# Armoured 4x4 evacuation ground drone

**Who needs it**
- Units near the front carry supplies forward and wounded back under fire. Every trip risks the bearers.
- They need a remote-controlled, battery-driven armoured carrier.

**Load**
- 200 kg payload: supplies out, one casualty back.
- The casualty lies strapped down: up to 1.85 m tall, 600 mm across.
- Loading height: 550 mm at most.
- The load floor bears 2,000 N, and the outer edge of the loading end 1,000 N.

**Driving**
- Works up to 2.5 km from the operator, who sees ahead and behind.
- At least 5 km/h loaded.
- Climbs a 30 % grass slope loaded, without overloading the drive.
- One hour in deep mud, loaded, on one charge.
- Turns about within a 2.5 m circle with the casualty aboard.

**Protection and safety**
- Class 3 protection in the walls round the casualty.
- Stops by itself when the radio link fails. People at either side can stop it too.
- When dead, it can be rolled away with the casualty aboard.

**Size**
- Closed for transport: 1,700 mm long, 1,350 wide and 1,600 high at most.
- Empty mass: 400 kg at most.
- Ground clearance: at least 150 mm.

**Surroundings**
- Rain, mud and long grass; hosed out after use.

**Must fit**
- The users' farm wheels: 175/70-14 tyre, 600 mm across, on a 5J x 14 rim. Four M12 x 1.25 studs on a 98 mm circle, 60 degree seats, 58 mm pilot.
- Sockets for charging and for an external power source.

**Making**
- 50 a year, in a workshop that cuts, welds and machines.
- No moulds or press tools for this run.

## Design

**A lying casualty in a short vehicle**

The hardest pair of demands is a 1.85 m casualty in a vehicle under 1.7 m long. A hull long enough to enclose him is out. I make a tub 1,360 long and close both ends with gates that drop level. One gate down gives 1,710 mm from the far gate's inner face, still too short. With both down the platform is 2,070 mm long. Shut, the tub holds supplies.

Battery and electronics could stand in a box at one end, but the battery alone is 330 long and would block the way through. They go under the deck. The 200 mm high battery, with its supports, clamps and cables, puts the deck at 460 and the pads at 470. Each gate's hinge lies 50 below the deck and 50 outside the gate's inner face, so the open gate comes level with the deck.

A 1,000 N load on a gate's edge acts 310 from the hinge. The two wire-rope stays pull 155 from it, so they share 2,000 N. The 5 mm rope breaks at some 13 kN, 10 in its clips, so even one alone has ample reserve. The spools that hold it are less comfortable: 1,000 N acts 12 mm from the plate, or 12 N m on the M8 end, and nearly twice that with the load at one corner. The nut must be tight, but a casualty mustn't depend on that. The spools are of tempered 42CrMo4, yet unclamped, 24 N m would put some 900 MPa into an M8 end, and in a 20 mm bar that steel may yield at 750. They need M12 ends: 24,000 / 94 = 255 MPa.

**Turning on the spot**

I start from 290 kg empty, but the pieces add up to about 338 kg. I size the drive for 533 kg loaded, which weighs 5,230 N. That is 1 % short of the 538 kg they now give; the check at the end takes 568 kg.

Steered wheels fail on the turning circle. Even with all four steering 30 degrees, a 790 wheelbase needs about 3 m. So the wheels stay straight and the two sides run at different speeds. A short wheelbase and a wide track, 790 and 1,050, keep the scrubbing down. If all the grip acts sideways, each side must push 5,230 x 0.7 x 395 / 1,050 = 1,380 N, or 1,770 N at a friction of 0.9.

Four hub motors would lie outside the armour, and each would need a whole side's torque whenever its partner lost grip. I use one 2 kW, 4,000 rpm motor a side, inside the hull. A 32:1 planetary gearbox and 14 to 35 tooth chains make 80:1, which gives 50 rpm and 5.7 km/h on the 600 tyre. The motor's rated 4.8 N m becomes 4.8 x 32 x 0.93 x 2.5 = 357 N m. Less some 5 % in the chain, that is 1,130 N at the tyres. The 8.2 N m peak gives 1,930 N. The gearbox delivers 143 N m, 244 at peak, against ratings of 200 and 320.

Each motor, gearbox and brake together are 320 long, and only 255 lies between the bulkhead and the vehicle's middle. I therefore stagger the two units 72 either side of centre. That makes one chain short and one long, 66 and 84 links. If one chain takes all the torque, it pulls 244 / 0.0357 = 6.8 kN, under a third of a 10B-1 chain's strength. That pull would bend the gearbox shaft, so a self-aligning bearing in the outer cover supports its end. Idlers in slots take up wear, with their bolts held at both ends.

**Axles that come out with their plate**

Suspension would change the chains' centre distance, and at walking pace the tyres can do the work. The stub axles are rigid, in two flange bearings whose seats are 127 apart: one on the bulkhead, one on a removable plate. A bump of three times the static wheel load is 3,920 N. Acting 154 outside the outer bearing, it puts 604 N m into the 35 mm shaft, or 143 MPa. With a side's peak torque it is some 190, and tempered 42CrMo4 this thick yields at 650. The outer bearing sees about 8.7 kN.

The sprocket sits between the bearings. Its 10 x 8 x 56 key may have to pass a side's whole 580 N m: 33 kN on 46 x 3 mm, or 240 MPa, where the C45 hub yields at 305. That is why the sprocket's hub is 59 long. The wheel hub sits on a 1:10 taper and a key, and carries the given stud pattern. A tube on the seal carrier reaches over it to keep grass off the lip seal.

**The hull, and how we make it**

Sides, ends, gates, axle plates and drive covers are 5 mm wear steel, 450 HB. I keep every piece of it flat, laser cut, and neither bend nor tap it. Closed rivet nuts provide the threads. Belly and bulkheads are S355. Most of the bent brackets are 3 mm S235, cut by laser. The deck frame is sawn angle and tube. Shafts, hubs and the spacers on the shafts are turned. The deck is three 3 mm aluminium panels. At 50 a year no mould pays its way, so the control box, with its many posts and ports, is printed in nylon.

Welding moves holes, so those for the rivet nuts and dowels are drilled from jigs afterwards. Foam gaskets 3 mm thick lie under the deck, axle plates and drive covers. The rivet nuts' heads stop them at 2 mm, so tightening can't crush them. Three drain plugs empty the belly, and a membrane vent lets the hull breathe. A fan moves the closed air over motors and controllers and back along the armour.

**Power, and a vehicle that has stopped**

Deep mud at a resistance of 0.23 takes 1,200 N. At 1.57 m/s and 80 % efficiency that is about 2,400 W. A 50 Ah pack's 2,560 Wh would leave only 7 % over an hour, which cold, ageing or a slightly lower efficiency would use up. I take a 51.2 V, 60 Ah lithium iron phosphate pack, which holds 3,072 Wh and weighs some 30 kg. At 300 Wh a litre its cells fill about 10 of the case's 21 litres, so 320 x 330 x 200 is enough. A 150 A fuse guards it, and each controller has an 80 A fuse. The front socket charges it; the rear one takes external power.

Spring-applied brakes give 8 x 80 = 640 N m a side. Two stop buttons, the brakes' release switches and a link-loss relay lie in series with the contactor coil and the brakes. Any one of them cuts the current to the drives and the brakes. One lever outside the left wall frees both brakes by cable for towing, and the switches then prevent driving.

The long leads run under the deck in combs, 408 above ground. Those from the control box part there at sealed plugs. Swapped controller leads would steer it the wrong way, so the box has pins for the left controller's plug and holes for the right one's. The two brake leads differ in the same way. At their other ends neither pair can be swapped: the controllers' leads are cut too short to cross, and the right brake's ends some 200 short of the left brake. Two aluminium posts carry the aerials. The forward camera sits 874 up on the left one; the rear camera is in the lower plate under a hood.

**Assembly and service**

After welding, drilling and painting come the gearmotors, lowered in and screwed to the bulkheads. The inner bearings follow, then the axles, each built on its plate at the bench. Idlers and chains come next, then electrics, battery, posts, wheels, deck, gates and latches. An axle comes out sideways with its plate once the wheel, chain, inner nut and plate bolts are off and the inner bearing's set screw is loose. The battery lifts out under the rear panel.

**Check against the brief**

- Payload and 2,000 N floor load: to be tested. Spread over one panel's middle field it gives about 67 MPa, but a knee or a trunk's foot presses harder, and a 3 mm panel sags. I have to work out 2,000 N on so small an area, and rib or thicken the panels if they yield.
- Casualty: met. 2,070 mm long with both gates level, and 654 wide between the stay pins on the left and the stop button's guard on the right.
- Loading height: met, 470 mm.
- 1,000 N on the loading end: to be tested, once the stay spools have M12 ends. With a loose nut and the load at one corner the M8 ends can bend, and the gates' cheeks and flaps will add their weight.
- 2.5 km radio reach and both views: to be tested. The lowered rear gate cuts off the rear camera's view about 20 degrees above level. A raised front flap as high as the walls hides the ground for some 4.5 m ahead of it, so the camera must go higher or the flap needs one of its own.
- Speed: met by calculation, 5.7 km/h.
- 30 % grass slope: met by calculation for the push alone. It takes 1,900 N with 0.08 rolling resistance, or 2,030 N at 568 kg with the gates' cheeks and flaps, of 2,260 N rated. Whether the motors can give that in the closed hull isn't shown; its warming has to be worked out.
- One hour in mud: to be tested. At 568 kg the hour takes 2,580 Wh, with 60 for brakes, contactor, fan and video, so 3,072 Wh is 19 % more than it needs, or 34 % at 5 km/h.
- Turning circle: to be tested. The vehicle sweeps 2.2 m with both gates level. At a friction of 0.7 the peak push is enough; at 0.9 and 568 kg it leaves 2 %, which rolling resistance would use up. For such ground the motors and controllers must give more peak torque; the gearboxes have room for it.
- Class 3 protection: missed at the ends when the gates lie level under a tall casualty. Each gate needs folding cheeks and an end flap of the same 5 mm steel to close in head and feet; at 0.38 m² and 39 kg/m² they add 15 kg a gate. Their hinges and locks, how they fold clear of stays and latches within the closed size, and their weight on the stays have to be worked out. For the side walls it is to be tested; hardness alone doesn't prove it. The right wall's 20 mm hole for the stop button's lead, 120 above the deck, needs a cover of the same steel.
- Loss of link and stop buttons: provided, to be tested.
- Rolling when dead: provided. The drag of the gearing is to be tested.
- Closed size: met, 1,482 x 1,225 x 1,390 mm.
- Empty mass: met by estimate at 338 kg, above my 290 kg start, and at 368 kg with 30 for the gates' cheeks and flaps; to be weighed. Loaded that is 568 kg, so the loads I worked out from 533 kg grow by 7 %.
- Clearance: met, 184 mm under the drain bosses.
- Rain, mud and hosing: to be tested, with the closed hull's cooling.
- Wheel fit and power sockets: met, with four M12 x 1.25 studs on 98 mm, a 58 pilot, 60 degree nuts and a 25 A socket at each end.

Some weak spots remain. With the gates level, a tall casualty's head and feet lie outside the walls. A trunk 250 deep reaches the rim, and nothing covers him from above. The 3 mm belly is no mine protection. Rigid axles will lift a wheel on rough ground. The brief asks for neither a roof nor a mine-proof belly; I still have to ask the users whether they need them, or higher walls.

The model that follows doesn't have the gates' cheeks and flaps, the spools' M12 ends, the cover on the lead's hole, nor a camera that sees past the front flap. I won't release it until all of them are worked out and drawn.

design.py (build123d, millimetres) builds the pieces and their assembly, and ends with product, the parts list, where each made piece names the folder of its shop programs. Its other words: bodies: what moves as one, the first standing still; joins: how the copies of a body hold; joints: a tree, each at 0 in the pose drawn; stops: copies that meet at the end of a range; couples: gears, screws, belts and cables; rolls: how it runs on the floor; cables: drawn only; order: each copy with the way it comes from, and how far; show: about six seconds of the product at work; along: threaded on before the wire is fixed; slings: cloth or cord fast to two bodies; carries: the load of its use; yearly: how many are made in a year; spec: the ratings, loads, sizes and flows of such a product; drives: what moves each axis; tools: tool points with their payload. Part 1 of 4:

FILE: design.py
"""Armoured 4x4 evacuation ground drone: x to the right, y forward, z up, origin on the ground between the wheels."""
import math
from functools import cache

from build123d import *


# ---------------------------------------------------------------- hull
HALF_W, HALF_L = 380, 680  # tub, outside
BELLY_Z, DECK_Z, RIM_Z = 190, 460, 720
ARMOUR_T = 5
BELLY_T = 3
EDGE_BREAK = 0.5  # chamfer on both faces of the plates that a hand or the casualty meets; small pieces are tumbled instead
WALL_X = HALF_W - ARMOUR_T
FLOOR_Z = BELLY_Z + BELLY_T
END_Y = 672  # outer face of the lower end plates
BAY_Y = END_Y - ARMOUR_T
BULKHEAD_X, BULKHEAD_T = 255, 5  # carry the gearboxes and the inner bearings
BULKHEAD_WINDOWS = [(s * y0, s * y1, *rest) for s in (1, -1) for y0, y1, *rest in ((475, 648, 210, 412, 25), (250, 320, 210, 412, 20), (345, 450, 382, 425, 15))] + [
    (-194, 4, 210, 425, 25), (-100, 62, 372, 425, 15), (140, 194, 210, 412, 20)]  # ways for air and cables: y, y, z, z, radius
SECTION, RAIL_T, TUBE_T = 30, 3, 2  # deck frame
DECK_T = 3
GASKET_T, GASKET_FITTED = 3, 2  # self-adhesive closed-cell foam, squeezed by a third down to metal stops
SEAL_RING = {6: (11, 1), 12: (19, 1.5)}  # bonded seals of the screws that pass the hull: diameter, thickness
RAIL_Z = DECK_Z - DECK_T - GASKET_FITTED
PANEL_PITCH = 444  # three deck panels
PANEL_W, PANEL_L, PANEL_R, PANEL_HOLE = 2 * WALL_X - 6, PANEL_PITCH - 2, 5, 7.5
PANEL_YS = (-PANEL_PITCH, 0, PANEL_PITCH)
CROSS_Y = PANEL_PITCH / 2
DECK_SCREW_X, LOOP_SCREW_Y, DECK_SCREW_Y, END_SCREW_Y, SEAM_XS = 359, 42, 200, 651, (-216, -72, 72, 216)
PANEL_HOLES = [(s * DECK_SCREW_X, t * y) for s in (1, -1) for t in (1, -1) for y in (LOOP_SCREW_Y, DECK_SCREW_Y)]
SIDE_SCREWS = [(x, centre + y) for centre in PANEL_YS for x, y in PANEL_HOLES]
LOOP_SCREWS = [(x, centre + y) for centre in PANEL_YS for x, y in PANEL_HOLES if abs(y) == LOOP_SCREW_Y]
END_SCREWS, SEAM_SCREWS = ([(x, t * y) for t in (-1, 1) for x in SEAM_XS] for y in (END_SCREW_Y, CROSS_Y))
DECK_SCREWS = SIDE_SCREWS + END_SCREWS + SEAM_SCREWS
# Closed rivet nuts, whose heads are the gaskets' stops. Their holes are drilled from jigs after welding
RIVET_D, RIVET_HEAD, RIVET_THREAD = 9, 13, (-6, -16)  # M6, for the deck
HULL_NUT_D, HULL_NUT_HEAD, HULL_NUT_THREAD = 13, 19, (-11, -25)  # M10, for the axle plates and drive covers
PAD_W, PAD_L, PAD_T = 660, 400, 10  # one on each panel
STRAP_W, STRAP_T, BUCKLE_X, BUCKLE_L = 50, 1.5, 250, 60
STRAP_SPARE = 520  # let out through the buckle, the strap is 1240 long; a trunk 450 wide and 250 deep takes 1020
CLEAR = {3: 3.4, 4: 4.5, 5: 5.5, 6: 6.6, 8: 9, 10: 11, 12: 13.5}  # ISO 273 clearance holes
PITCH = {3: 0.5, 4: 0.7, 5: 0.8, 6: 1, 8: 1.25, 10: 1.5, 12: 1.75}  # ISO 261 coarse threads
FINE = 1.5  # pitch of the axle, gland and panel threads

# ---------------------------------------------------------------- axles and wheels
AXLE_Y, AXLE_Z, WHEEL_X = 395, 300, 525
TYRE_R, TYRE_W, CARCASS_R, SIDEWALL_R, LUGS = 300, 175, 278, 233, 14  # 175/70-14 farm tyre
BEAD_R, RIM_LIP_R, BEAD_HALF, RIM_T, DISC_T = 178, 195, 64, 2, 3  # 5J x 14 rim
DISC_RING_R, DISC_VENTS, DISC_VENT_D = 104, 16, 24
STUD_PCD, HUB_PILOT, WHEEL_PITCH = 98, 58, 1.25  # 4 x 98 wheel face, M12 x 1.25
CONE_ANGLE, CONE_D, CONE_Z, SEAT_H, WHEEL_NUT_H = 60, 14, 2, 6.5, 16  # the disc's pressed seats and their cone nuts
PLATE_T = ARMOUR_T  # axle plates and drive covers
FACE_X = HALF_W + GASKET_FITTED
PLATE_FROM, PLATE_X = 230, FACE_X + PLATE_T
PLATE_BOLTS = [(578, 222), (578, 438), (648, 330), (270, 222), (270, 438)]
DOWEL_D, DOWEL_L, DOWELS = 10, 20, [(330, 438), (530, 438)]  # reamed after welding, from a jig that pilots in the bulkhead's bearing bore
WINDOWS = [(297, 550, 203, 400, 60), (252, 625, 245, 418, 30)]  # one opening behind each axle plate: y, y, z, z, radius
SHAFT_D, COLLAR_D, AXLE_THREAD, TAPER = 35, 42, 20, 10
UCF_D, UCF_PCD, UCF_FLANGE, UCF_HIGH, UCF_SPIGOT, UCF_SPIGOT_L = 135, 110, 11, 26, 90, 8  # UCFC207 piloted flange unit
UCF_RING = (-6.5, 36.4, 47)  # inner ring: from, to, outside diameter
UCF_SET, UCF_SET_PITCH = 31, 1
PILOT_PLAY = 0.3  # of a spigot or dowel in a laser-cut hole
TEETH_X, AXLE_HUB_BACK = 318, 10  # outer face of the short chain's teeth; an axle sprocket's hub stands out behind its teeth, to cover the long key
COLLAR_X, COLLAR_L = TEETH_X + AXLE_HUB_BACK, 7
INNER_END_X, SEAT_END_X = 186, 220
TRACK_XS = (380, 410)  # the seal's track is induction hardened, and ground in one with the outer bearing's seat
HUB_X, HUB_BOSS_D, HUB_FLANGE_D, HUB_FLANGE_T, HUB_PILOT_L = 470, 56, 126, 10, 4
HUB_END_X = WHEEL_X + HUB_PILOT_L
TAPER_END_X, OUTER_END_X = 526, 561
WASHER_D, WASHER_T = 46, 5
AXLE_KEY = (10, 8, 5, 3.3)  # DIN 6885: width, height, depth in the shaft, depth in the hub
SPROCKET_KEY_L, HUB_KEY_L, HUB_KEY_SINK = 56, 45, 1.5
SPROCKET_KEY_X, HUB_KEY_X = 298, 497
SEAL_D, SEAL_W = 52, 7  # 35 x 52 x 7 lip seal
CARRIER_T, CARRIER_BORE, CARRIER_RECESS = 10, UCF_SPIGOT + 0.05, UCF_SPIGOT_L - PLATE_T + 0.5  # centred on the bearing's own spigot
O_RING_D, O_RING_CORD, O_RING_STEP = 128, 2, 1.5  # squeezed by a quarter
GUARD_D, GUARD_BORE, GUARD_L, GUARD_FLOOR, GUARD_DRAIN = 68, 62, 90, 13, 8  # grass guard

DRIVE_Y = 72  # the two gearmotors are staggered
CHAIN_P, ROLLER_D, LINK_H, CHAIN_INNER, CHAIN_OUTER = 15.875, 10.16, 14.6, 9.65, 16.6  # ISO 606 10B-1
DRIVE_TEETH, AXLE_TEETH, TOOTH_W = 14, 35, 9
DRIVE_HUB, AXLE_HUB_D = 30, 65
AXLE_HUB = DRIVE_HUB + TOOTH_W + 2 * AXLE_HUB_BACK  # turned end for end, the same sprocket suits the other chain
LINKS = {1: 66, -1: 84}  # to the near and the far axle
GEAR_RATIO = 32
GEARBOX_D, GEARBOX_L, GEARBOX_PILOT, GEARBOX_PCD, OUTPUT_D = 115, 110, 80, 100, 25
OUTPUT_KEY, OUTPUT_KEY_L = (8, 7, 4, 3.3), 56
MOTOR_FRAME, MOTOR_L, MOTOR_D, MOTOR_FLANGE, MOTOR_PILOT, MOTOR_PCD, MOTOR_SHAFT = 110, 160, 104, 12, 95, 130, 19
BRAKE_D, BRAKE_L, BRAKE_PCD, BRAKE_PLUG = 102, 50, 88, (28, 58, -39)
BOW_Z, BOW_T, BOW_R, BOW_SWING, BOW_LUG_Z = -20, 12, 82, 8, -44  # hand release: its pivot, its thickness, the cable's radius, degrees, the seat of the cable's sheath
SWITCH_W, SWITCH_TOP, SWITCH_ZS = 28, 72, (-12, -2)  # each brake's sealed switch, in the stop loop: closed only while the bow is at rest
SWITCH_PIN, SWITCH_PIN_R, SWITCH_LEAD_RS = 4, 66, (58, 66)  # its plunger, pressed in by 2, and its two leads
RELEASE_Y, RELEASE_Z, RELEASE_L, RELEASE_SWING = 135, 664, 170, 40  # one lever on the left wall pulls both bows; about 25 N at its grip
RELEASE_R = BOW_R * BOW_SWING / RELEASE_SWING
RELEASE_SCREWS, RELEASE_T, RELEASE_CABLE_ZS = [(30, 0), (30, -74)], 8, (16, 28)
BOWDEN_D, BOWDEN_YS = 5, (55, 80)  # the two cables enter the hull between the tyres
MOTOR_X = BULKHEAD_X - GEARBOX_L
BRAKE_X = MOTOR_X - MOTOR_L
PHASE_XS, HALL_X, MOTOR_STUD_R = (78, 100, 122), 60, 76
SUPPORT_X, SUPPORT_D, SUPPORT_W = 327, 52, 18  # 2205 self-aligning bearing; its cover centres itself on it before it is bolted tight
HOUSING_D, HOUSING_L, HOUSING_BORE_L, HOUSING_PCD = 72, 55, 30, 50
COVER_SIDE, COVER_BOLT, COVER_WINDOW = 170, 66, 130
COVER_BOLTS = [(s * COVER_BOLT, t * COVER_BOLT) for s in (1, -1) for t in (1, -1)]
IDLER_TEETH, IDLER_BORE, IDLER_W, IDLER_RING = 14, 16, 18, 24  # idler sprocket on a sealed ball bearing
STUD_FOOT, STUD_FOOT_T, STUD_BORE, STUD_LAP, STUD_COLLAR_BORE = 32, 3, 12.5, 8, 16.25
SLOT_UP, SLOT_DOWN = 4, 56  # from the setting of a new chain: takes up over two links of either chain, which is then shortened
STANCHION_X, STANCHION_W, STANCHION_LEG = 337, 40, 20  # under each cross tube; the idler's bolt is borne at both ends
SLIDE_NUT = (27, 36, 10)
IDLER_AT = {t: CROSS_Y - t * DRIVE_Y for t in (1, -1)}  # from the gearbox toward the axle

# ---------------------------------------------------------------- gates, stays and latches
GATE_HALF, GATE_FROM = 370, 400  # the front gate is as the rear one
HINGE_X, HINGE_Y, HINGE_Z = 250, 725, 410
HINGE_PIN, HINGE_BORE, HINGE_EYE, HINGE_T, HINGE_PLAY = 12, 12.6, 16, 6, 1
FORK_W = 3 * HINGE_T + 2 * HINGE_PLAY
STAY_D, STAY_X = 5, 363
STAY_TOP, STAY_FOOT = (530, 700), (655, 600)  # with the gate shut
STAY_OPEN = (HINGE_Y + STAY_FOOT[1] - HINGE_Z, HINGE_Z + HINGE_Y - STAY_FOOT[0])
STAY_L = math.dist(STAY_TOP, STAY_OPEN)
STAY_COLLAR, STAY_NECK, STAY_NECK_D, TOMMY_D = 8, 8, 12, 4
STAY_LUG_X = STAY_X - STAY_NECK / 2 - STAY_COLLAR
LATCH_Z, LATCH_OFF, LATCH_BACK = 655, 32, 11  # pivot: height, off the wall, back from the wall's end
LEVER_L, LEVER_H, LEVER_WEB, LEVER_WEB_FROM, LATCH_EYE = 130, 36, 25.5, 28, 10
LEVER_SHUT, LEVER_FREE = 10, 90  # the shut lever's tip stands 29 off the wall, for a gloved hand
CLAW_IN, CLAW_OUT, CLAW_TIP, CLAW_ROOT = 18.4, 26.5, 150, 195
LATCH_BOLTS, BASE_L, BASE_LUG = [(14, 7.5), (14, -7.5), (52.5, 0)], 64, 45  # the last screw's tip is the lever's stop
SPRING_GAP, SPRING_D = 4, 19  # the wave spring, 7 high when free, presses with 80 N and keeps an open lever still
CATCH_AT, CATCH_PIN, CATCH_THREAD, CATCH_PITCH, CATCH_LIFT = (34, -7), 6, 10, 1, 5  # a sprung plunger drops into the shut lever and locks it
SPACER_D, SPACER_BORE, SPACER_SHORT = 12, 9, 0.4  # tubes that carry the bolts' squeeze in latches and posts
PIVOT_BORE = 8.2
SHEET_T, BEND_R = 3, 3
BASE_H = LEVER_H + SPRING_GAP + 2 * SHEET_T
BASE_Z = LATCH_Z - SPRING_GAP / 2
KEEPER_T, KEEPER_BAR = 6, 8
GATE_OPEN = {-1: 90, 1: 0}
LEVER_OPEN = {(1, -1): 90, (1, 1): LEVER_SHUT, (-1, -1): 135, (-1, 1): LEVER_SHUT}
LEVER_MOST = {-1: 230, 1: 112}
TOW_X, TOW_Z, TOW_SHANK = 345, 365, 20.5
DRAINS = [(x, -635) for x in (-315, 0, 315)]  # in the floor of both chain cases and the bay
DRAIN_D, DRAIN_PILOT, DRAIN_THREAD, DRAIN_H = 36, 26, 16, 6
LASH_Y, LASH_Z = 270, 615
STOP_Y, STOP_Z = 120, 652  # two stop buttons face up between steel cheeks: inside the right wall, outside the left
STOP_GUARD, STOP_GUARD_R = (76, 56, 42), 15

# ---------------------------------------------------------------- posts and antennas
POST_D, POST_WALL, POST_FROM, POST_TOP, CAP_T = 50, 2, 450, 925, 4
POST_X = HALF_W + POST_D / 2
POST_BOLT_ZS, POST_LUG_T = (485, 635), 5
CAP_SCREW_Z, CAP_SCREW_ANGLES = 915, (45, 135)  # the cap lifts off with its whip, and the lead is plugged in outside the post
BUNG_D, BUNG_NOTCH = POST_D - 2 * POST_WALL + 1, 5  # a foam plug closes the foot round the leads
WHIP_TOP, WHIP_THREAD, WHIP_STUD, WHIP_PLUG, STUB_TOP = 1390, 16, 16, 26, 1040
VIDEO_Z, VIDEO_L, VIDEO_W, VIDEO_SCREW = 840, 105, 28, 61
VIDEO_PAD_T, VIDEO_LEAD_D, VIDEO_PLUG, LENS_D, LENS_Z = 8, 12, 20, 20, 34  # the driving camera looks forward out of the transmitter's case
GROMMET_D, GROMMET_BORE, GROMMET_Z, LANE_Z = 20, 16, 580, 408  # cable ways
AERIAL_Y, VIDEO_Y, STOP_LEAD_Y = -12, 12, 45  # sealed sockets in the side plates
SOCKET_HOLE, SOCKET_IN, SOCKET_OUT, ELBOW_OUT, ELBOW_UP = 12.5, 10, 22, 11, 20
HULL_LEADS = [(1, STOP_LEAD_Y), (-1, -STOP_LEAD_Y), (-1, VIDEO_Y)]  # side and y

BOSS_D, BOSS_H, BOSS_PILOT, BOSS_TAP, BOSS_DRILL = 20, 20, 12, 14, 18.5
BOSS_Z = FLOOR_Z + BOSS_H
BATTERY, BATTERY_Y, MAT_T = (320, 330, 200), -445, 3
CUSHION_L, CUSHION_X, CUSHION_FITTED = 60, 115, 7
BATTERY_Z = FLOOR_Z + SHEET_T + MAT_T
BATTERY_TOP = BATTERY_Z + BATTERY[2]
POLE_X, POLE_Y, POLE_H = 90, 145, 6
TRAY_W, TRAY_LIP = 45, 25  # two rails, each under a row of cushions
HOLD_W, HOLD_X, HOLD_YS = 25, 186, (-555, -335)
EQUIP, EQUIP_Y, EQUIP_BOLT = (330, 390, 5), 437, (150, 180)
EQUIP_Z = BOSS_Z + EQUIP[2]
CONTROLLER, CONTROLLER_AT = (90, 150, 50), (100, 378)
BUS_Y, CONTACTOR_Y, CONVERTER_Y, BOX_Y = 295, 355, 425, 545
FOOT_T = 4
BOX, BOX_WALL, LID_T, LID_STOP = (170, 150, 52), 3, 3, 6
LID_SCREWS = [(s * (BOX[0] / 2 - 6), t * (BOX[1] / 2 - 6)) for s in (1, -1) for t in (1, -1)]
BOARD, BOARD_Y, BOARD_UP = (124, 108, 1.6), -10, 10
BOARD_HOLES = [(s * 36, t * 49) for s in (1, -1) for t in (1, -1)]
PLUG_X, PLUG_YS, RECEIVER_PLUG, DATA_PLUG, DATA_X = 55, (-40, -20, 0, 20, 40), (0, 40), (18, 40), 45
RECEIVER_Y, RECEIVER_SCREW, RECEIVER_UP, GLAND_UP = 54, 20, 30, 36
GLAND_YS = [BOARD_Y + y for y in PLUG_YS] + [RECEIVER_Y]
FEET = {  # M5 holes in the feet of each unit on the equipment plate
    "controller": [(s * 32, t * 81) for s in (1, -1) for t in (1, -1)],
    "bus": [(-44, 0), (44, 0)], "contactor": [(-36, 0), (36, 0)], "converter": [(-44, 0), (44, 0)],
    "box": [(s * (BOX[0] / 2 + 8), t * (BOX[1] / 2 - 4)) for s in (1, -1) for t in (1, -1)],
}
UNITS = [("controller", CONTROLLER_AT[0], CONTROLLER_AT[1]), ("controller", -CONTROLLER_AT[0], CONTROLLER_AT[1]),
         ("bus", 0, BUS_Y), ("contactor", 0, CONTACTOR_Y), ("converter", 0, CONVERTER_Y), ("box", 0, BOX_Y)]
EQUIP_TAPS = [(x + u, y + v - EQUIP_Y) for unit, x, y in UNITS for u, v in FEET[unit]]
EQUIP_BOLTS = [(s * EQUIP_BOLT[0], t * EQUIP_BOLT[1]) for s in (1, -1) for t in (1, -1)]
SMALL_BARREL, LARGE_BARREL = 22, 40  # panel threads
PANEL_Z, ISOLATOR_X, CHARGE_X = 325, 90, -165  # as seen from the front
POWER_AT, VENT_AT = (335, 280), (175, 370)
HOOD_W, HOOD_H, HOOD_L, SWITCH_HOOD = 60, 48, 40, (100, 80)
FAN, FAN_T, FAN_BORE, FAN_SCREW, FAN_Y, FAN_Z = 120, 38, 114, 52.5, 188, 270  # drives the hull's air over controllers and motors, and back along the armour
FAN_SCREWS = [(s * FAN_SCREW, t * FAN_SCREW) for s in (1, -1) for t in (1, -1)]
COMB_T, COMB_SCREW_X, COMB_ACCESS = 6, 110, 10
COMB_SCREWS = [(COMB_SCREW_X, 0), (-COMB_SCREW_X, 0)]
LANES = {-152: 4, -139: 5, -122: 7, -100: 7, -78: 7, -60: 5, -46: 4, -30: 10, -14: 4, 0: 10, 18: 8, 32: 4, 46: 4, 60: 5, 78: 7, 100: 7, 122: 7, 139: 5, 152: 5}

UP = (Align.CENTER, Align.CENTER, Align.MIN)


def polar(r, angle):
    return r * math.cos(math.radians(angle)), r * math.sin(math.radians(angle))


def circle_of(pcd, count, start=45):
    return [polar(pcd / 2, start + 360 * k / count) for k in range(count)]


def about(centre, points):
    return [(centre[0] + x, centre[1] + y) for x, y in points]


def cut_circles(points, d):
    """Round holes in the open sketch."""
    with Locations(*points):
        Circle(d / 2, mode=Mode.SUBTRACT)


def cut_window(x0, x1, y0, y1, r):
    with Locations(((x0 + x1) / 2, (y0 + y1) / 2)):
        RectangleRounded(abs(x1 - x0), abs(y1 - y0), r, mode=Mode.SUBTRACT)


def rod(d, z0, z1, points=((0, 0),), mode=Mode.ADD):
    """Cylinders along Z on the open part."""
    with Locations(*[(x, y, min(z0, z1)) for x, y in points]):
        Cylinder(d / 2, abs(z1 - z0), align=UP, mode=mode)


def bore(d, z0, z1, points=((0, 0),)):
    rod(d, z0, z1, points, Mode.SUBTRACT)


def block(x0, x1, y0, y1, z0, z1, mode=Mode.ADD):
    with Locations(((x0 + x1) / 2, (y0 + y1) / 2, (z0 + z1) / 2)):
        Box(abs(x1 - x0), abs(y1 - y0), abs(z1 - z0), mode=mode)


def break_outline(plate):
    """Chamfers the outline of a flat piece on both faces."""
    faces = plate.faces().filter_by(Axis.Z)
    chamfer([edge for face in faces for edge in face.outer_wire().edges()], EDGE_BREAK)


def half_section(points):
    """A sketch through (radius, z) points, to revolve about Z."""
    with BuildSketch(Plane.XZ) as section:
        Polygon(*points, align=None)
    return section.sketch


def band(points, t, r):
    """A strip of thickness t along a line whose corners have the mean radius r, with square ends."""
    with BuildSketch() as strip:
        with BuildLine():
            FilletPolyline(*points, radius=r)
        trace(line_width=t)
    return strip.sketch


# ================================================================ hull
# Flat pieces lie in XY as they are cut. Side view: X along the hull, Y the height. End view: X across, Y the height.
UCF_BOLTS = circle_of(UCF_PCD, 4)
LATCH_HOLES = [(t * (HALF_L - LATCH_BACK - x), BASE_Z + z) for t in (1, -1) for x, z in LATCH_BOLTS]
HULL_NUTS = [(t * y, z) for t in (1, -1) for y, z in PLATE_BOLTS] + about((DRIVE_Y, AXLE_Z), COVER_BOLTS)
HULL_DOWELS = [(t * y, z) for t in (1, -1) for y, z in DOWELS]


def side_plate(forward):
    with BuildPart() as plate:
        with BuildSketch():
            with Locations((0, (BELLY_Z + RIM_Z) / 2)):
                RectangleRounded(2 * HALF_L, RIM_Z - BELLY_Z, 8)
            for t in (1, -1):
                for y0, y1, *rest in WINDOWS:
                    cut_window(t * y0, t * y1, *rest)
                cut_circles([(t * STAY_TOP[0], STAY_TOP[1])], CLEAR[8])
            cut_circles([(DRIVE_Y, AXLE_Z)], COVER_WINDOW)
            cut_circles(HULL_NUTS, HULL_NUT_D)
            cut_circles(HULL_DOWELS, DOWEL_D)
            cut_circles([(s * y, LANE_Z) for s, y in [(forward, AERIAL_Y), *HULL_LEADS, *[(-1, y) for y in BOWDEN_YS]] if s == forward], SOCKET_HOLE)
            cut_circles([(forward * LASH_Y, LASH_Z)], CLEAR[8])
            cut_circles(LATCH_HOLES, CLEAR[5])
            if forward > 0:
                cut_circles([(STOP_LEAD_Y, GROMMET_Z)], GROMMET_D)
            else:
                cut_circles(about((-RELEASE_Y, RELEASE_Z), RELEASE_SCREWS), CLEAR[6])
        extrude(amount=ARMOUR_T)
        break_outline(plate)
        block(-END_Y, END_Y, BELLY_Z, FLOOR_Z, 0, EDGE_BREAK)  # the edge in the belly's seam stays square
    return plate.part


def make_right_side_plate():
    return side_plate(1)


def make_left_side_plate():
    return side_plate(-1)


def end_plate(small_hole, large):
    with BuildPart() as plate:
        with BuildSketch():
            with Locations((0, (BELLY_Z + DECK_Z) / 2)):
                Rectangle(2 * WALL_X, DECK_Z - BELLY_Z)
            cut_circles([(TOW_X, TOW_Z), (-TOW_X, TOW_Z)], CLEAR[12])
            cut_circles(*small_hole)
            cut_circles(large, LARGE_BARREL + 0.5)
        extrude(amount=ARMOUR_T)
        lower, upper = plate.edges().filter_by(Axis.X).group_by(Axis.Y)
        chamfer([*upper, lower.sort_by(Axis.Z)[-1]], EDGE_BREAK)  # the other edges lie in the welds
    return plate.part


def make_rear_plate():
    return end_plate(([(0, PANEL_Z)], SMALL_BARREL + 0.5), [POWER_AT])


def make_front_plate():
    return end_plate(([VENT_AT], SOCKET_HOLE), [(ISOLATOR_X, PANEL_Z), (CHARGE_X, PANEL_Z)])


def make_belly_plate():
    with BuildPart() as plate:
        with BuildSketch():
            Rectangle(2 * WALL_X, 2 * BAY_Y)
            cut_circles(BOSSES, BOSS_PILOT + 0.4)
            cut_circles(DRAINS, DRAIN_PILOT + 0.4)
        extrude(amount=BELLY_T)
    return plate.part


def make_drain_boss():
    """z = 0 lies under the belly; the spigot ends below the floor, so that the hull runs dry."""
    r, pilot, hole, top = DRAIN_D / 2, DRAIN_PILOT / 2, DRAIN_THREAD / 2, BELLY_T - 0.5
    with BuildPart() as boss:
        revolve(half_section([(hole, -DRAIN_H), (r, -DRAIN_H), (r, 0), (pilot, 0), (pilot, top - 0.5), (pilot - 0.5, top), (hole, top)]))
    return boss.part


def make_bulkhead():
    with BuildPart() as plate:
        with BuildSketch():
            with Locations((0, (FLOOR_Z + RAIL_Z) / 2)):
                Rectangle(2 * BAY_Y, RAIL_Z - FLOOR_Z)
            for t in (1, -1):
                with Locations((t * CROSS_Y, RAIL_Z - SECTION / 2), (t * (BAY_Y - SECTION / 2), RAIL_Z - SECTION / 2)):
                    Rectangle(SECTION + 0.4, SECTION, mode=Mode.SUBTRACT)
                cut_circles([(t * AXLE_Y, AXLE_Z)], UCF_SPIGOT + PILOT_PLAY)
                cut_circles(about((t * AXLE_Y, AXLE_Z), UCF_BOLTS), CLEAR[12])
                add(idler_slot(t * CROSS_Y, 0), mode=Mode.SUBTRACT)
            for window in BULKHEAD_WINDOWS:
                cut_window(*window)
            cut_circles([(DRIVE_Y, AXLE_Z)], GEARBOX_PILOT + PILOT_PLAY)
            cut_circles(about((DRIVE_Y, AXLE_Z), circle_of(GEARBOX_PCD, 4)), CLEAR[8])
        extrude(amount=BULKHEAD_T)
    return plate.part


def angle_section():
    with BuildSketch(Plane.YZ) as section:
        Polygon((0, 0), (SECTION, 0), (SECTION, RAIL_T), (RAIL_T, RAIL_T), (RAIL_T, SECTION), (0, SECTION), align=None)
    return section.sketch


SIDE_RAIL_RIVETS = [(y, WALL_X - x) for x, y in SIDE_SCREWS if x > 0]
END_RAIL_RIVETS = [(x, BAY_Y - END_SCREW_Y) for x in SEAM_XS]
RAIL_NUTS, RAIL_DOWELS = ([(y, RAIL_Z - z) for y, z in points if z > RAIL_Z - SECTION] for points in (HULL_NUTS, HULL_DOWELS))


def make_side_rail():
    """Angle along X, upside down: the deck lies on z = 0, the side plate on y = 0."""
    with BuildPart() as rail:
        extrude(angle_section(), amount=BAY_Y, both=True)
        bore(RIVET_D, 0, RAIL_T, SIDE_RAIL_RIVETS)
        with BuildSketch(Plane.XZ):
            with Locations(*RAIL_NUTS):
                Circle(HULL_NUT_D / 2)
            with Locations(*RAIL_DOWELS):
                Circle(DOWEL_D / 2)
        extrude(amount=-RAIL_T, mode=Mode.SUBTRACT)
    return rail.part


def make_end_rail():
    with BuildPart() as rail:
        extrude(angle_section(), amount=WALL_X - SECTION, both=True)
        bore(RIVET_D, 0, RAIL_T, END_RAIL_RIVETS)
    return rail.part


def make_cross_tube():
    with BuildPart() as tube:
        with BuildSketch(Plane.YZ):
            RectangleRounded(SECTION, SECTION, 2 * TUBE_T)
            RectangleRounded(SECTION - 2 * TUBE_T, SECTION - 2 * TUBE_T, TUBE_T, mode=Mode.SUBTRACT)
        extrude(amount=WALL_X - SECTION, both=True)
        bore(CLEAR[5], 0, SECTION, COMB_SCREWS)
        bore(COMB_ACCESS, 0, -SECTION, COMB_SCREWS)
        with BuildSketch(Plane.XZ):
            with Locations(*[(x, 0) for x in SEAM_XS]):
                Circle(RIVET_D / 2)
        extrude(amount=SECTION, mode=Mode.SUBTRACT)
    return tube.part


def make_floor_boss():
    """z = 0 lies on the floor; the spigot ends flush with the belly's underside and the shoulder covers the rim of its hole."""
    with BuildPart() as boss:
        r = BOSS_D / 2
        revolve(half_section([(0, -BELLY_T), (BOSS_PILOT / 2, -BELLY_T), (BOSS_PILOT / 2, 0), (r, 0), (r, BOSS_H - 0.5), (r - 0.5, BOSS_H), (0, BOSS_H)]))
        bore(8, BOSS_H, BOSS_H - BOSS_TAP)
        bore(6.8, BOSS_H, BOSS_H - BOSS_DRILL)
    return boss.part


def deck_panel(centre):
    """Neighbouring panels share the screws of their seam, each with a notch."""
    with BuildPart() as panel:
        with BuildSketch():
            RectangleRounded(PANEL_W, PANEL_L, PANEL_R)
        extrude(amount=DECK_T)
        break_outline(panel)
        bore(PANEL_HOLE, 0, DECK_T, [(x, y - centre) for x, y in DECK_SCREWS if abs(y - centre) <= CROSS_Y])
    return panel.part


def make_middle_panel():
    return deck_panel(0)


def make_end_panel():
    return deck_panel(PANEL_PITCH)


def make_deck_gasket():
    """One piece under all three panels, on the rails, the cross tubes and the bulkheads."""
    middle, rim = BULKHEAD_X + BULKHEAD_T / 2, SECTION / 2
    with BuildPart() as gasket:
        with BuildSketch():
            RectangleRounded(PANEL_W, 2 * PANEL_PITCH + PANEL_L, PANEL_R)
            cut_circles(DECK_SCREWS, RIVET_HEAD)
            for y0, y1 in ((SECTION - BAY_Y, -CROSS_Y - rim), (rim - CROSS_Y, CROSS_Y - rim), (CROSS_Y + rim, BAY_Y - SECTION)):
                cut_window(6 - middle, middle - 6, y0, y1, 5)
                for s in (1, -1):
                    cut_window(s * (middle + 6), s * (WALL_X - SECTION), y0, y1, 5)
        extrude(amount=GASKET_T)
    return gasket.part


def make_pad():
    with BuildPart() as pad:
        with BuildSketch():
            RectangleRounded(PAD_W, PAD_L, 15)
        extrude(amount=PAD_T)
    return pad.part


def make_strap_loop():
    with BuildPart() as loop:
        with BuildSketch():
            SlotCenterToCenter(2 * LOOP_SCREW_Y, 16, rotation=90)
            cut_circles([(0, LOOP_SCREW_Y), (0, -LOOP_SCREW_Y)], CLEAR[6])
        extrude(amount=3)
        block(-4, 4, -STRAP_W / 2 - 7, STRAP_W / 2 + 7, 3, PAD_T)
        block(-4, 4, -STRAP_W / 2 - 2, STRAP_W / 2 + 2, 3, PAD_T - 4, Mode.SUBTRACT)
    return loop.part


def make_casualty_strap():
    """Webbing round a loop at each end, drawn tight on the empty pad; its spare length runs out of the cam buckle and lies back on it."""
    with BuildPart() as strap:
        with BuildSketch(Plane.XZ):
            with Locations((0, STRAP_T / 2)):
                Rectangle(2 * DECK_SCREW_X, STRAP_T)
            with Locations((BUCKLE_X - (BUCKLE_L + STRAP_SPARE) / 2, 2 * STRAP_T)):
                Rectangle(STRAP_SPARE, STRAP_T)
            with Locations((DECK_SCREW_X, -2), (-DECK_SCREW_X, -2)):
                RectangleRounded(8 + 2 * STRAP_T, 4 + 2 * STRAP_T, STRAP_T)
                Rectangle(8, 4, mode=Mode.SUBTRACT)
        extrude(amount=STRAP_W / 2, both=True)
        with BuildSketch():
            with Locations((BUCKLE_X, 0)):
                RectangleRounded(BUCKLE_L, STRAP_W + 10, 4)
        extrude(amount=10)
    return strap.part


def eye(collar_d, ring_d, wire_d):
    """Collar and ring of a DIN 580 eye, on z = 0."""
    with BuildPart() as part:
        rod(collar_d, 0, wire_d)
        with Locations(Location((0, 0, ring_d / 2 + 1), (0, 90, 0))):
            Torus((ring_d - wire_d) / 2, wire_d / 2)
    return part.part


def make_tow_eye():
    with BuildPart() as bolt:
        add(eye(30, 54, 12))
        rod(12, 0, -TOW_SHANK)
    return bolt.part


def make_lashing_eye():
    with BuildPart() as nut:
        add(eye(20, 36, 8))
        bore(8, 0, 10)
    return nut.part


# ================================================================ axles and wheels
def make_axle_plate():
    """Origin on the axle; +X toward the hull's end."""
    with BuildPart() as plate:
        with BuildSketch():
            with Locations(((PLATE_FROM + HALF_L) / 2 - AXLE_Y, (BELLY_Z + DECK_Z) / 2 - AXLE_Z)):
                RectangleRounded(HALF_L - PLATE_FROM, DECK_Z - BELLY_Z, 8)
            cut_circles([(0, 0)], UCF_SPIGOT + PILOT_PLAY)
            cut_circles(UCF_BOLTS, CLEAR[12])
            cut_circles(about((-AXLE_Y, -AXLE_Z), PLATE_BOLTS), CLEAR[10])
            cut_circles(about((-AXLE_Y, -AXLE_Z), DOWELS), DOWEL_D + PILOT_PLAY)
        extrude(amount=PLATE_T)
        break_outline(plate)
    return plate.part


def make_plate_gasket():
    """Origin on the axle; seals the opening behind an axle plate."""
    with BuildPart() as gasket:
        with BuildSketch():
            with Locations(((PLATE_FROM + HALF_L) / 2 - AXLE_Y, (BELLY_Z + DECK_Z) / 2 - AXLE_Z)):
                RectangleRounded(HALF_L - PLATE_FROM, DECK_Z - BELLY_Z, 8)
            for y0, y1, z0, z1, r in WINDOWS:
                cut_window(y0 - AXLE_Y, y1 - AXLE_Y, z0 - AXLE_Z, z1 - AXLE_Z, r)
            cut_circles(about((-AXLE_Y, -AXLE_Z), PLATE_BOLTS), HULL_NUT_HEAD)
            cut_circles(about((-AXLE_Y, -AXLE_Z), DOWELS), DOWEL_D)
        extrude(amount=GASKET_T)
    return gasket.part


def make_bearing_housing():
    """z = 0 lies on the plate, through which the spigot passes."""
    spigot, flange, ring = UCF_SPIGOT / 2, UCF_D / 2, UCF_RING[2] / 2 + 0.05
    with BuildPart() as housing:
        revolve(half_section([(36, -UCF_SPIGOT_L), (spigot - 0.5, -UCF_SPIGOT_L), (spigot, 0.5 - UCF_SPIGOT_L), (spigot, 0), (flange, 0), (flange, UCF_FLANGE), (42, UCF_FLANGE),
                              (41.5, UCF_HIGH - 2), (40, UCF_HIGH), (36, UCF_HIGH), (36, 19.5), (ring, 19.5), (ring, 2.5), (36, 2.5)]))
        bore(14, 0, UCF_FLANGE, UCF_BOLTS)
    return housing.part


def make_bearing_ring():
    with BuildPart() as ring:
        rod(UCF_RING[2], *UCF_RING[:2])
        bore(SHAFT_D, *UCF_RING[:2])
        with Locations(Location((0, 0, UCF_SET), (-90, 0, 0))):
            Cylinder(4, UCF_RING[2], align=UP, mode=Mode.SUBTRACT)
    return ring.part


def taper_r(x):
    return (SHAFT_D - (x - HUB_X) / TAPER) / 2


def axle_profile():
    """(radius, z) from the inner to the outer end; z = 0 where the sprocket meets the collar."""
    r, c, m, relief = SHAFT_D / 2, COLLAR_D / 2, AXLE_THREAD / 2, AXLE_THREAD / 2 - 1.2
    outline = [(m - 1.2, INNER_END_X), (m, INNER_END_X + 1.2), (m, SEAT_END_X - 3), (relief, SEAT_END_X - 3), (relief, SEAT_END_X),
               (r - 1, SEAT_END_X), (r, SEAT_END_X + 1), (r, COLLAR_X), (c - 0.5, COLLAR_X), (c, COLLAR_X + 0.5),
               (c, COLLAR_X + COLLAR_L - 0.5), (c - 0.5, COLLAR_X + COLLAR_L), (r, COLLAR_X + COLLAR_L), (r, HUB_X),
               (taper_r(TAPER_END_X), TAPER_END_X), (relief, TAPER_END_X), (relief, TAPER_END_X + 3), (m, TAPER_END_X + 3),
               (m, OUTER_END_X - 1.2), (m - 1.2, OUTER_END_X)]
    return [(radius, x - COLLAR_X) for radius, x in outline]


AXLE_KEYWAYS = [(SPROCKET_KEY_X - COLLAR_X, SPROCKET_KEY_L, SHAFT_D / 2 - AXLE_KEY[2]),  # middle, length, floor
                (HUB_KEY_X - COLLAR_X, HUB_KEY_L, SHAFT_D / 2 - AXLE_KEY[2] - HUB_KEY_SINK)]


def keyway(z, length, floor, width):
    """A round-ended slot along Z that opens toward +X."""
    with BuildSketch(Plane.YZ.offset(floor)) as slot:
        with Locations((0, z)):
            SlotOverall(length, width, rotation=90)
    return slot.sketch


def make_stub_axle():
    profile = axle_profile()
    with BuildPart() as axle:
        revolve(half_section([(0, profile[0][1]), *profile, (0, profile[-1][1])]))
        for z, length, floor in AXLE_KEYWAYS:
            extrude(keyway(z, length, floor, AXLE_KEY[0]), amount=SHAFT_D / 2, mode=Mode.SUBTRACT)
    return axle.part


def key(size, length):
    with BuildPart() as part:
        extrude(keyway(0, length, 0, size[0]), amount=size[1])
    return part.part


def sleeve(d, bore_d, length, edge=0.5):
    r, b = d / 2, bore_d / 2
    with BuildPart() as part:
        revolve(half_section([(b + edge, 0), (r, 0), (r, length - edge), (r - edge, length), (b + edge, length), (b, length - edge), (b, edge)]))
    return part.part


AXLE_SPACER = (45, SHAFT_D + 0.2, COLLAR_X - AXLE_HUB - BULKHEAD_X + UCF_RING[0])
DRIVE_SPACER = (33, OUTPUT_D + 0.2, SUPPORT_X - TEETH_X)


def make_axle_spacer():
    return sleeve(*AXLE_SPACER)


def make_drive_spacer():
    return sleeve(*DRIVE_SPACER)


def washer(d, bore_d, t):
    with BuildPart() as part:
        with BuildSketch():
            Circle(d / 2)
            Circle(bore_d / 2, mode=Mode.SUBTRACT)
        extrude(amount=t)
    return part.part


def make_axle_washer():
    return washer(WASHER_D, AXLE_THREAD + 1, WASHER_T)


def make_drive_washer():
    return washer(32, CLEAR[10], WASHER_T)


HUB_KEYWAY_TO = SHAFT_D / 2 - HUB_KEY_SINK + AXLE_KEY[3]
STUD_SEAT = 12.5


def make_hub():
    """z = 0 is the wheel face. Bore 1:10, pilot and studs for a 4 x 98 wheel."""
    back, boss, flange, pilot = HUB_X - WHEEL_X, HUB_BOSS_D / 2, HUB_FLANGE_D / 2, HUB_PILOT / 2
    with BuildPart() as hub:
        revolve(half_section([(taper_r(HUB_X + 1), back + 1), (taper_r(HUB_X) + 1, back), (boss - 1, back), (boss, back + 1),
                              (boss, -HUB_FLANGE_T - 4), (boss + 4, -HUB_FLANGE_T), (flange - 1, -HUB_FLANGE_T), (flange, 1 - HUB_FLANGE_T),
                              (flange, -1), (flange - 1, 0), (pilot, 0), (pilot, HUB_PILOT_L - 1), (pilot - 1, HUB_PILOT_L), (taper_r(HUB_END_X), HUB_PILOT_L)]))
        block(0, HUB_KEYWAY_TO, -AXLE_KEY[0] / 2, AXLE_KEY[0] / 2, back, HUB_PILOT_L, Mode.SUBTRACT)
        bore(STUD_SEAT, -HUB_FLANGE_T, 0, circle_of(STUD_PCD, 4))
    return hub.part


def make_wheel_stud():
    with BuildPart() as stud:
        rod(18, -4, 0)
        rod(STUD_SEAT + 0.05, 0, HUB_FLANGE_T - 2)
        rod(12, 0, HUB_FLANGE_T + 22)
    return stud.part


def make_wheel_nut():
    """z = 0 is the small end of the cone."""
    flare = 4 / math.tan(math.radians(CONE_ANGLE / 2))
    with BuildPart() as part:
        add(hexagon(19, WHEEL_NUT_H))
        revolve(half_section([(6, 0), (CONE_D / 2, 0), (CONE_D / 2 + 4, flare), (CONE_D / 2 + 4, WHEEL_NUT_H), (6, WHEEL_NUT_H)]), mode=Mode.INTERSECT)
    return part.part


GUARD_DRAIN_Z = GUARD_FLOOR + GUARD_DRAIN / 2 + 1


def make_seal_carrier():
    """z = 0 lies on the axle plate, under the bearing's bolts; the tube reaches over the hub, keeps grass off the seal and drains downward."""
    recess, flange, guard, inner, seal = CARRIER_BORE / 2, UCF_D / 2, GUARD_D / 2, GUARD_BORE / 2, SEAL_D / 2
    shoulder = CARRIER_RECESS + SEAL_W
    with BuildPart() as carrier:
        revolve(half_section([(recess + 0.5, 0), (O_RING_D / 2, 0), (O_RING_D / 2, O_RING_STEP), (flange, O_RING_STEP), (flange, CARRIER_T - 1), (flange - 1, CARRIER_T),
                              (guard, CARRIER_T), (guard, GUARD_L - 1), (guard - 1, GUARD_L), (inner, GUARD_L), (inner, GUARD_FLOOR), (20, GUARD_FLOOR), (20, shoulder),
                              (seal, shoulder), (seal, CARRIER_RECESS + 1), (seal + 0.5, CARRIER_RECESS), (recess, CARRIER_RECESS), (recess, 0.5)]))
        bore(CLEAR[12], 0, CARRIER_T, UCF_BOLTS)
        with Locations(Location((0, 0, GUARD_DRAIN_Z), (90, 0, 0))):
            Cylinder(GUARD_DRAIN / 2, GUARD_D, align=UP, mode=Mode.SUBTRACT)
    return carrier.part


def make_carrier_ring():
    with BuildPart() as ring:
        Torus((O_RING_D + O_RING_CORD) / 2, O_RING_CORD / 2)
    return ring.part


def make_axle_seal():
    r, lip = SEAL_D / 2 + 0.1, SHAFT_D / 2
    with BuildPart() as seal:
        revolve(half_section([(r, 0), (r, SEAL_W), (lip, SEAL_W), (lip, SEAL_W - 1), (lip + 1, SEAL_W - 2), (lip, 2), (lip + 1, 1),
                              (lip + 3, 1), (lip + 3, SEAL_W - 2), (r - 2, SEAL_W - 2), (r - 2, 0)]))
    return seal.part


def tyre_section():
    """The carcass from bead to bead, with a rib round each sidewall."""
    half, wall = TYRE_W / 2, 10
    with BuildSketch(Plane.XZ) as section:
        with BuildLine():
            ThreePointArc((CARCASS_R, 0), (CARCASS_R - 3, 30), (CARCASS_R - 11, 60))
            ThreePointArc((CARCASS_R - 11, 60), (258, 74), (246, half - 5))
            Polyline((246, half - 5), (SIDEWALL_R + 4, half - 2), (SIDEWALL_R + 2, half), (SIDEWALL_R - 3, half), (SIDEWALL_R - 5, half - 2))
            ThreePointArc((SIDEWALL_R - 5, half - 2), (212, half - 8), (RIM_LIP_R + 2, BEAD_HALF + 5))
            Polyline((RIM_LIP_R + 2, BEAD_HALF + 5), (RIM_LIP_R - 2, BEAD_HALF), (BEAD_R + 2, BEAD_HALF), (BEAD_R, BEAD_HALF - 2), (BEAD_R, BEAD_HALF - wall - 4))
            ThreePointArc((BEAD_R, BEAD_HALF - wall - 4), (212, half - wall - 12), (246, half - wall - 8))
            ThreePointArc((246, half - wall - 8), (CARCASS_R - wall - 5, 38), (CARCASS_R - wall, 0))
            mirror(about=Plane.XZ)
        make_face()
    return section.sketch


def make_tyre():
    """Chevron lugs, staggered left and right; the apex leads in the sense of +Z."""
    half = TYRE_W / 2
    spine = [(-9, 56, 13), (14, 24, 15), (38, -6, 14), (62, -31, 13), (half + 4, -46, 12)]  # across, along, half length
    with BuildPart() as lug:
        with BuildSketch(Plane.YZ.offset(TYRE_R + 2)):
            Polygon(*[(y - h, z) for z, y, h in spine], *[(y + h, z) for z, y, h in spine[::-1]], align=None)
        extrude(amount=75, dir=(-1, 0, 0))
        with BuildSketch(Plane.XZ):
            with BuildLine():
                ThreePointArc((TYRE_R - 17, half - 5), (TYRE_R, 0), (TYRE_R - 17, 5 - half))
                Polyline((TYRE_R - 17, half - 5), (250, half - 2), (247, half - 11), (264, 56), (CARCASS_R - 6, 22), (CARCASS_R - 6, -22), (TYRE_R - 17, 5 - half))
            make_face()
        revolve(axis=Axis.Z, mode=Mode.INTERSECT)
    other, step = mirror(lug.part, Plane.XY), 360 / LUGS
    with BuildPart() as pitch:
        revolve(half_section([(100, -TYRE_W), (2 * TYRE_R, -TYRE_W), (2 * TYRE_R, TYRE_W), (100, TYRE_W)]), revolution_arc=step)
        add([other, Rot(0, 0, step) * other], mode=Mode.INTERSECT)
        revolve(tyre_section(), revolution_arc=step)
        add(lug.part, rotation=(0, 0, step / 2))
    first, *rest = [Rot(0, 0, k * step) * pitch.part for k in range(LUGS)]
    with BuildPart() as tyre:
        add(first.fuse(*rest, glue=True))
    return tyre.part


def make_rim():
    """Drop-centre car rim; its pressed disc has four sprung cone seats and a raised ring with vents round it. z = 0 is the hub face."""
    seat, lip, well = BEAD_R - RIM_T / 2, BEAD_HALF + RIM_T / 2, BEAD_R - 17
    barrel = [(RIM_LIP_R - 1, lip + 11), (RIM_LIP_R - 4, lip), (seat, lip), (seat, 42), (well, 32)]
    disc = [(HUB_PILOT / 2 + 0.25, DISC_T / 2), (68, DISC_T / 2), (92, 68), (DISC_RING_R, 80), (116, 70), (148, 30), (well, 24)]
    with BuildPart() as rim:
        revolve(Plane.XZ * band(barrel + [(r, -z) for r, z in barrel[::-1]], RIM_T, 2.5))
        revolve(Plane.XZ * band(disc, DISC_T, 9))
        with Locations(*[(x, y, CONE_Z) for x, y in circle_of(STUD_PCD, 4)]):
            Cone(13.5, 11.5, SEAT_H - CONE_Z, align=UP)
            Cone(CONE_D / 2, CONE_D / 2 + SEAT_H * math.tan(math.radians(CONE_ANGLE / 2)), SEAT_H, align=UP, mode=Mode.SUBTRACT)
        bore(CONE_D, 0, SEAT_H, circle_of(STUD_PCD, 4))
        bore(21, 0, 1, circle_of(STUD_PCD, 4))
        with PolarLocations(0, DISC_VENTS):
            with Locations(Location((132, 0, 50), (0, 50, 0))):
                Cylinder(DISC_VENT_D / 2, 16, mode=Mode.SUBTRACT)
        with Locations(Rot(0, 0, 180 / DISC_VENTS) * Location((seat - 1, 0, 50), (0, -50, 0))):  # valve
            Cylinder(4, 24, align=UP)
    return rim.part


# ================================================================ drive
def pitch_r(teeth):
    return CHAIN_P / 2 / math.sin(math.pi / teeth)


def chain_stretches(t, height):
    """The chain's arcs and straights from the gearbox (origin) toward +X, under an idler at that height: (links, point at a share of them)."""
    wheels = [((0, 0), pitch_r(DRIVE_TEETH), DRIVE_TEETH), ((AXLE_Y - t * DRIVE_Y, 0), pitch_r(AXLE_TEETH), AXLE_TEETH),
              ((IDLER_AT[t], height), -pitch_r(IDLER_TEETH), -IDLER_TEETH)]
    on = lambda k, a: (wheels[k][0][0] + wheels[k][1] * math.sin(a), wheels[k][0][1] - wheels[k][1] * math.cos(a))
    heading, stretches = -math.pi / 2 + math.pi / DRIVE_TEETH, []
    for k in range(3):
        (a, ra, teeth), (b, rb, _) = wheels[k], wheels[(k + 1) % 3]
        leave = math.atan2(b[1] - a[1], b[0] - a[0]) - math.asin((rb - ra) / math.dist(a, b))
        turn = (leave - heading) % math.tau if ra > 0 else -((heading - leave) % math.tau)
        stretches.append((turn * teeth / math.tau, lambda f, k=k, h=heading, turn=turn: on(k, h + f * turn)))
        p, q, heading = on(k, leave), on((k + 1) % 3, leave), leave
        stretches.append((math.dist(p, q) / CHAIN_P, lambda f, p=p, q=q: (p[0] + f * (q[0] - p[0]), p[1] + f * (q[1] - p[1]))))
    turn = (-math.pi / 2 + math.pi / DRIVE_TEETH - heading) % math.tau
    return stretches + [(turn * DRIVE_TEETH / math.tau, lambda f: on(0, heading + f * turn))]


@cache
def idler_height(t):
    """Where the idler takes up a new chain's slack."""
    low, high = 30, 90
    for _ in range(30):
        middle = (low + high) / 2
        low, high = (middle, high) if sum(n for n, _ in chain_stretches(t, middle)) > LINKS[t] else (low, middle)
    return round(high, 1)


def idler_centre(t):
    return t * CROSS_Y, AXLE_Z + idler_height(t)


def idler_slot(x, floor):
    """The slot of an idler's bolt, in a plate whose origin lies at that height."""
    heights = [round(idler_centre(t)[1]) - floor for t in (1, -1)]
    top, bottom = max(heights) + SLOT_UP, min(heights) - SLOT_DOWN
    with BuildSketch() as slot:
        with Locations((x, (top + bottom) / 2)):
            SlotCenterToCenter(top - bottom, CLEAR[12], rotation=90)
    return slot.sketch


@cache
def chain_pins(t):
    pins, done = [], 0
    for links, point in chain_stretches(t, idler_height(t)):
        pins += [point((k - done) / links) for k in range(math.ceil(done), min(math.ceil(done + links), LINKS[t]))]
        done += links
    return pins


def axle_phase(t):
    """The angle at which the chain holds that axle's keyway."""
    x, y = max(chain_pins(t))
    return math.degrees(math.atan2(y, t * (x - AXLE_Y + t * DRIVE_Y)))

def idler_phase(t):
    """The angle of the idler's tooth gap that holds the nearest roller."""
    x, y = min(((x - IDLER_AT[t], y - idler_height(t)) for x, y in chain_pins(t)), key=lambda p: math.dist(p, (0, -pitch_r(IDLER_TEETH))))
    return math.degrees(math.atan2(y, t * x))


def chain(t):
    pins = chain_pins(t)
    links = [Location(((a[0] + b[0]) / 2, (a[1] + b[1]) / 2), math.degrees(math.atan2(b[1] - a[1], b[0] - a[0]))) for a, b in zip(pins, pins[1:] + pins[:1])]
    with BuildPart() as part:
        with BuildSketch(Plane.XY.offset(CHAIN_INNER / 2), Plane.XY.offset(-CHAIN_OUTER / 2)):
            with Locations(*pins):
                Circle(LINK_H / 2)
            with Locations(*links):
                Rectangle(CHAIN_P, ROLLER_D + 1)
        extrude(amount=(CHAIN_OUTER - CHAIN_INNER) / 2)
        rod(ROLLER_D, -CHAIN_INNER / 2, CHAIN_INNER / 2, pins)
    return part.part


def toothed(teeth):
    """ISO 606 teeth, with a gap on +X."""
    r, seat, lean = pitch_r(teeth), ROLLER_D / 2 + 0.1, 180 / teeth
    foot = Vector(r, 0) + Vector(*polar(seat, 90 + lean))
    tip = Vector(*polar(r, 2 * lean)) + Vector(*polar(CHAIN_P - seat, lean - 90 + 38))
    with BuildSketch() as gap:
        with BuildLine():
            ThreePointArc(foot, (r - seat, 0), (foot.X, -foot.Y))
            RadiusArc(foot, tip, seat - CHAIN_P)
            RadiusArc((foot.X, -foot.Y), (tip.X, -tip.Y), CHAIN_P - seat)
            Polyline(tip, (r + CHAIN_P, 0), (tip.X, -tip.Y))
        make_face()
    with BuildSketch() as outline:
        Circle(r + 3.6)
        with PolarLocations(0, teeth):
            add(gap.sketch, mode=Mode.SUBTRACT)
    return outline.sketch


def sprocket(teeth, bore_d, key_size, hub_d, length, back=0):
    """The hub from z = 0 along +Z, the teeth from z = back, the keyway on +X."""
    with BuildPart() as wheel:
        extrude(Plane.XY.offset(back) * toothed(teeth), amount=TOOTH_W, dir=(0, 0, 1))
        rod(hub_d, 0, length)
        bore(bore_d, 0, length)
        block(0, bore_d / 2 + key_size[3], -key_size[0] / 2, key_size[0] / 2, 0, length, Mode.SUBTRACT)
    return wheel.part


OUTPUT_SHOULDER = TEETH_X - 2 * DRIVE_HUB - BULKHEAD_X
OUTPUT_END = SUPPORT_X + SUPPORT_W - 0.5 - BULKHEAD_X


def make_gearbox_case():
    """z = 0 lies on the bulkhead."""
    with BuildPart() as case:
        rod(GEARBOX_PILOT, 0, 2.5)
        rod(GEARBOX_D, 0, 20 - GEARBOX_L)
        with BuildSketch(Plane.XY.offset(-GEARBOX_L)):
            RectangleRounded(GEARBOX_D + 1, GEARBOX_D + 1, 10)
        extrude(amount=20)
        bore(35.1, -25, BULKHEAD_T)
        bore(90, -25, -70)
        bore(40.1, -70, -GEARBOX_L)
        bore(52.1, -76, -88)
        bore(MOTOR_PILOT, 4 - GEARBOX_L, -GEARBOX_L)
        bore(8, 0, -18, circle_of(GEARBOX_PCD, 4))
        bore(8, 18 - GEARBOX_L, -GEARBOX_L, circle_of(MOTOR_PCD, 4))
    return case.part


def make_gearbox_output():
    with BuildPart() as shaft:
        rod(86, -25.1, -60)
        bore(20.1, -40, -60)
        rod(35, -26, OUTPUT_SHOULDER)
        rod(OUTPUT_D, 0, OUTPUT_END)
        chamfer(shaft.edges().sort_by(Axis.Z)[-1], 1)
        extrude(keyway(OUTPUT_SHOULDER + DRIVE_HUB, OUTPUT_KEY_L, OUTPUT_D / 2 - OUTPUT_KEY[2], OUTPUT_KEY[0]), amount=10, mode=Mode.SUBTRACT)
        bore(10, OUTPUT_END, OUTPUT_END - 25)
    return shaft.part


def make_gearbox_input():
    """Sun shaft, bored and keyed for the motor."""
    with BuildPart() as hub:
        rod(20, -40.1, -61)
        rod(40, -60.1, 5 - GEARBOX_L)
        rod(52, -76.1, -87.9)
        bore(MOTOR_SHAFT, 36 - GEARBOX_L, -GEARBOX_L)
        block(0, MOTOR_SHAFT / 2 + 2.8, -3, 3, 36 - GEARBOX_L, -GEARBOX_L, Mode.SUBTRACT)
    return hub.part


def make_motor_stator():
    """z = 0 is the flange face; finned case, terminal box on +Y."""
    with BuildPart() as motor:
        with BuildSketch(Plane.XY.offset(-MOTOR_L + 10)):
            Circle(MOTOR_D / 2)
            with PolarLocations(MOTOR_D / 2, 20):
                Rectangle(10, 9, mode=Mode.SUBTRACT)
        extrude(amount=MOTOR_L - 10 - MOTOR_FLANGE)
        with BuildSketch():
            RectangleRounded(MOTOR_FRAME, MOTOR_FRAME, 8)
            cut_circles(circle_of(MOTOR_PCD, 4), CLEAR[8])
        extrude(amount=-MOTOR_FLANGE)
        rod(MOTOR_PILOT, 0, 3)
        rod(MOTOR_D, 10 - MOTOR_L, -MOTOR_L)
        block(-22, 22, 40, MOTOR_STUD_R - 10, HALL_X - MOTOR_X - 10, -MOTOR_FLANGE - 2)
        with BuildSketch(Plane.XZ.offset(10 - MOTOR_STUD_R)):
            with Locations(*[(0, x - MOTOR_X) for x in (*PHASE_XS, HALL_X)]):
                RegularPolygon(6, 6)
        extrude(amount=-10)
        bore(20.1, 3, -MOTOR_L)
        bore(61, -20, 20 - MOTOR_L)
        bore(5, -MOTOR_L, 14 - MOTOR_L, circle_of(BRAKE_PCD, 3, 30))
    return motor.part


def make_motor_rotor():
    with BuildPart() as rotor:
        rod(60, -20.1, 20.1 - MOTOR_L)
        rod(20, 3, -MOTOR_L)
        rod(MOTOR_SHAFT, 0, 35)
        extrude(keyway(20, 25, MOTOR_SHAFT / 2 - 3.5, 6), amount=6)
        rod(15, -MOTOR_L, -MOTOR_L - 24)
        extrude(keyway(-MOTOR_L - 13, 18, 4.5, 5), amount=5)
    return rotor.part


BOW_IN, BOW_OUT = BRAKE_D / 2 + 2, BRAKE_D / 2 + 6


def make_brake_body():
    """z = 0 lies on the motor's tail; the lug on +Y seats the release cable's sheath, and the bow at rest presses the switch."""
    x, y, z = BRAKE_PLUG
    with BuildPart() as brake:
        rod(BRAKE_D, 0, -BRAKE_L + 6)
        rod(74, 0, -BRAKE_L)
        with Locations(Location((0, 0, BOW_Z), (0, 90, 0))):
            Cylinder(4, 2 * BOW_OUT + 2)
        block(-8, 8, 48, BOW_R + 8, BOW_LUG_Z, BOW_LUG_Z + 4)
        block(x - 6, x + 6, 36, y, z - 5, z + 5)
        block(-SWITCH_W / 2, SWITCH_W / 2, 48, SWITCH_TOP, *SWITCH_ZS)
        rod(SWITCH_PIN, SWITCH_ZS[0], BOW_Z + BOW_T / 2, [(0, SWITCH_PIN_R)])
        bore(30.1, 0, -28)
        bore(76, -7, -15)
        bore(CLEAR[5], 0, -BRAKE_L, circle_of(BRAKE_PCD, 3, 30))
        bore(BOWDEN_D + 1, BOW_LUG_Z, BOW_LUG_Z + 4, [(0, BOW_R)])
    return brake.part


def make_brake_bow():
    """Pulled toward the lug, it lifts the armature off the disc; the brake's springs take it back."""
    with BuildPart() as bow:
        with BuildSketch(Plane.XY.offset(BOW_Z)):
            Circle(BOW_OUT)
            with Locations((0, BOW_R / 2 + 4)):
                Rectangle(14, BOW_R + 8)
            Circle(BOW_IN, mode=Mode.SUBTRACT)
            with Locations((0, -BOW_OUT - 8)):
                Rectangle(2 * BOW_OUT + 2, 2 * BOW_OUT, mode=Mode.SUBTRACT)
        extrude(amount=BOW_T / 2, both=True)
        with Locations(Location((0, 0, BOW_Z), (0, 90, 0))):
            Cylinder(4.1, 2 * BOW_OUT + 2, mode=Mode.SUBTRACT)
    return bow.part


RELEASE_LEDGE = -70
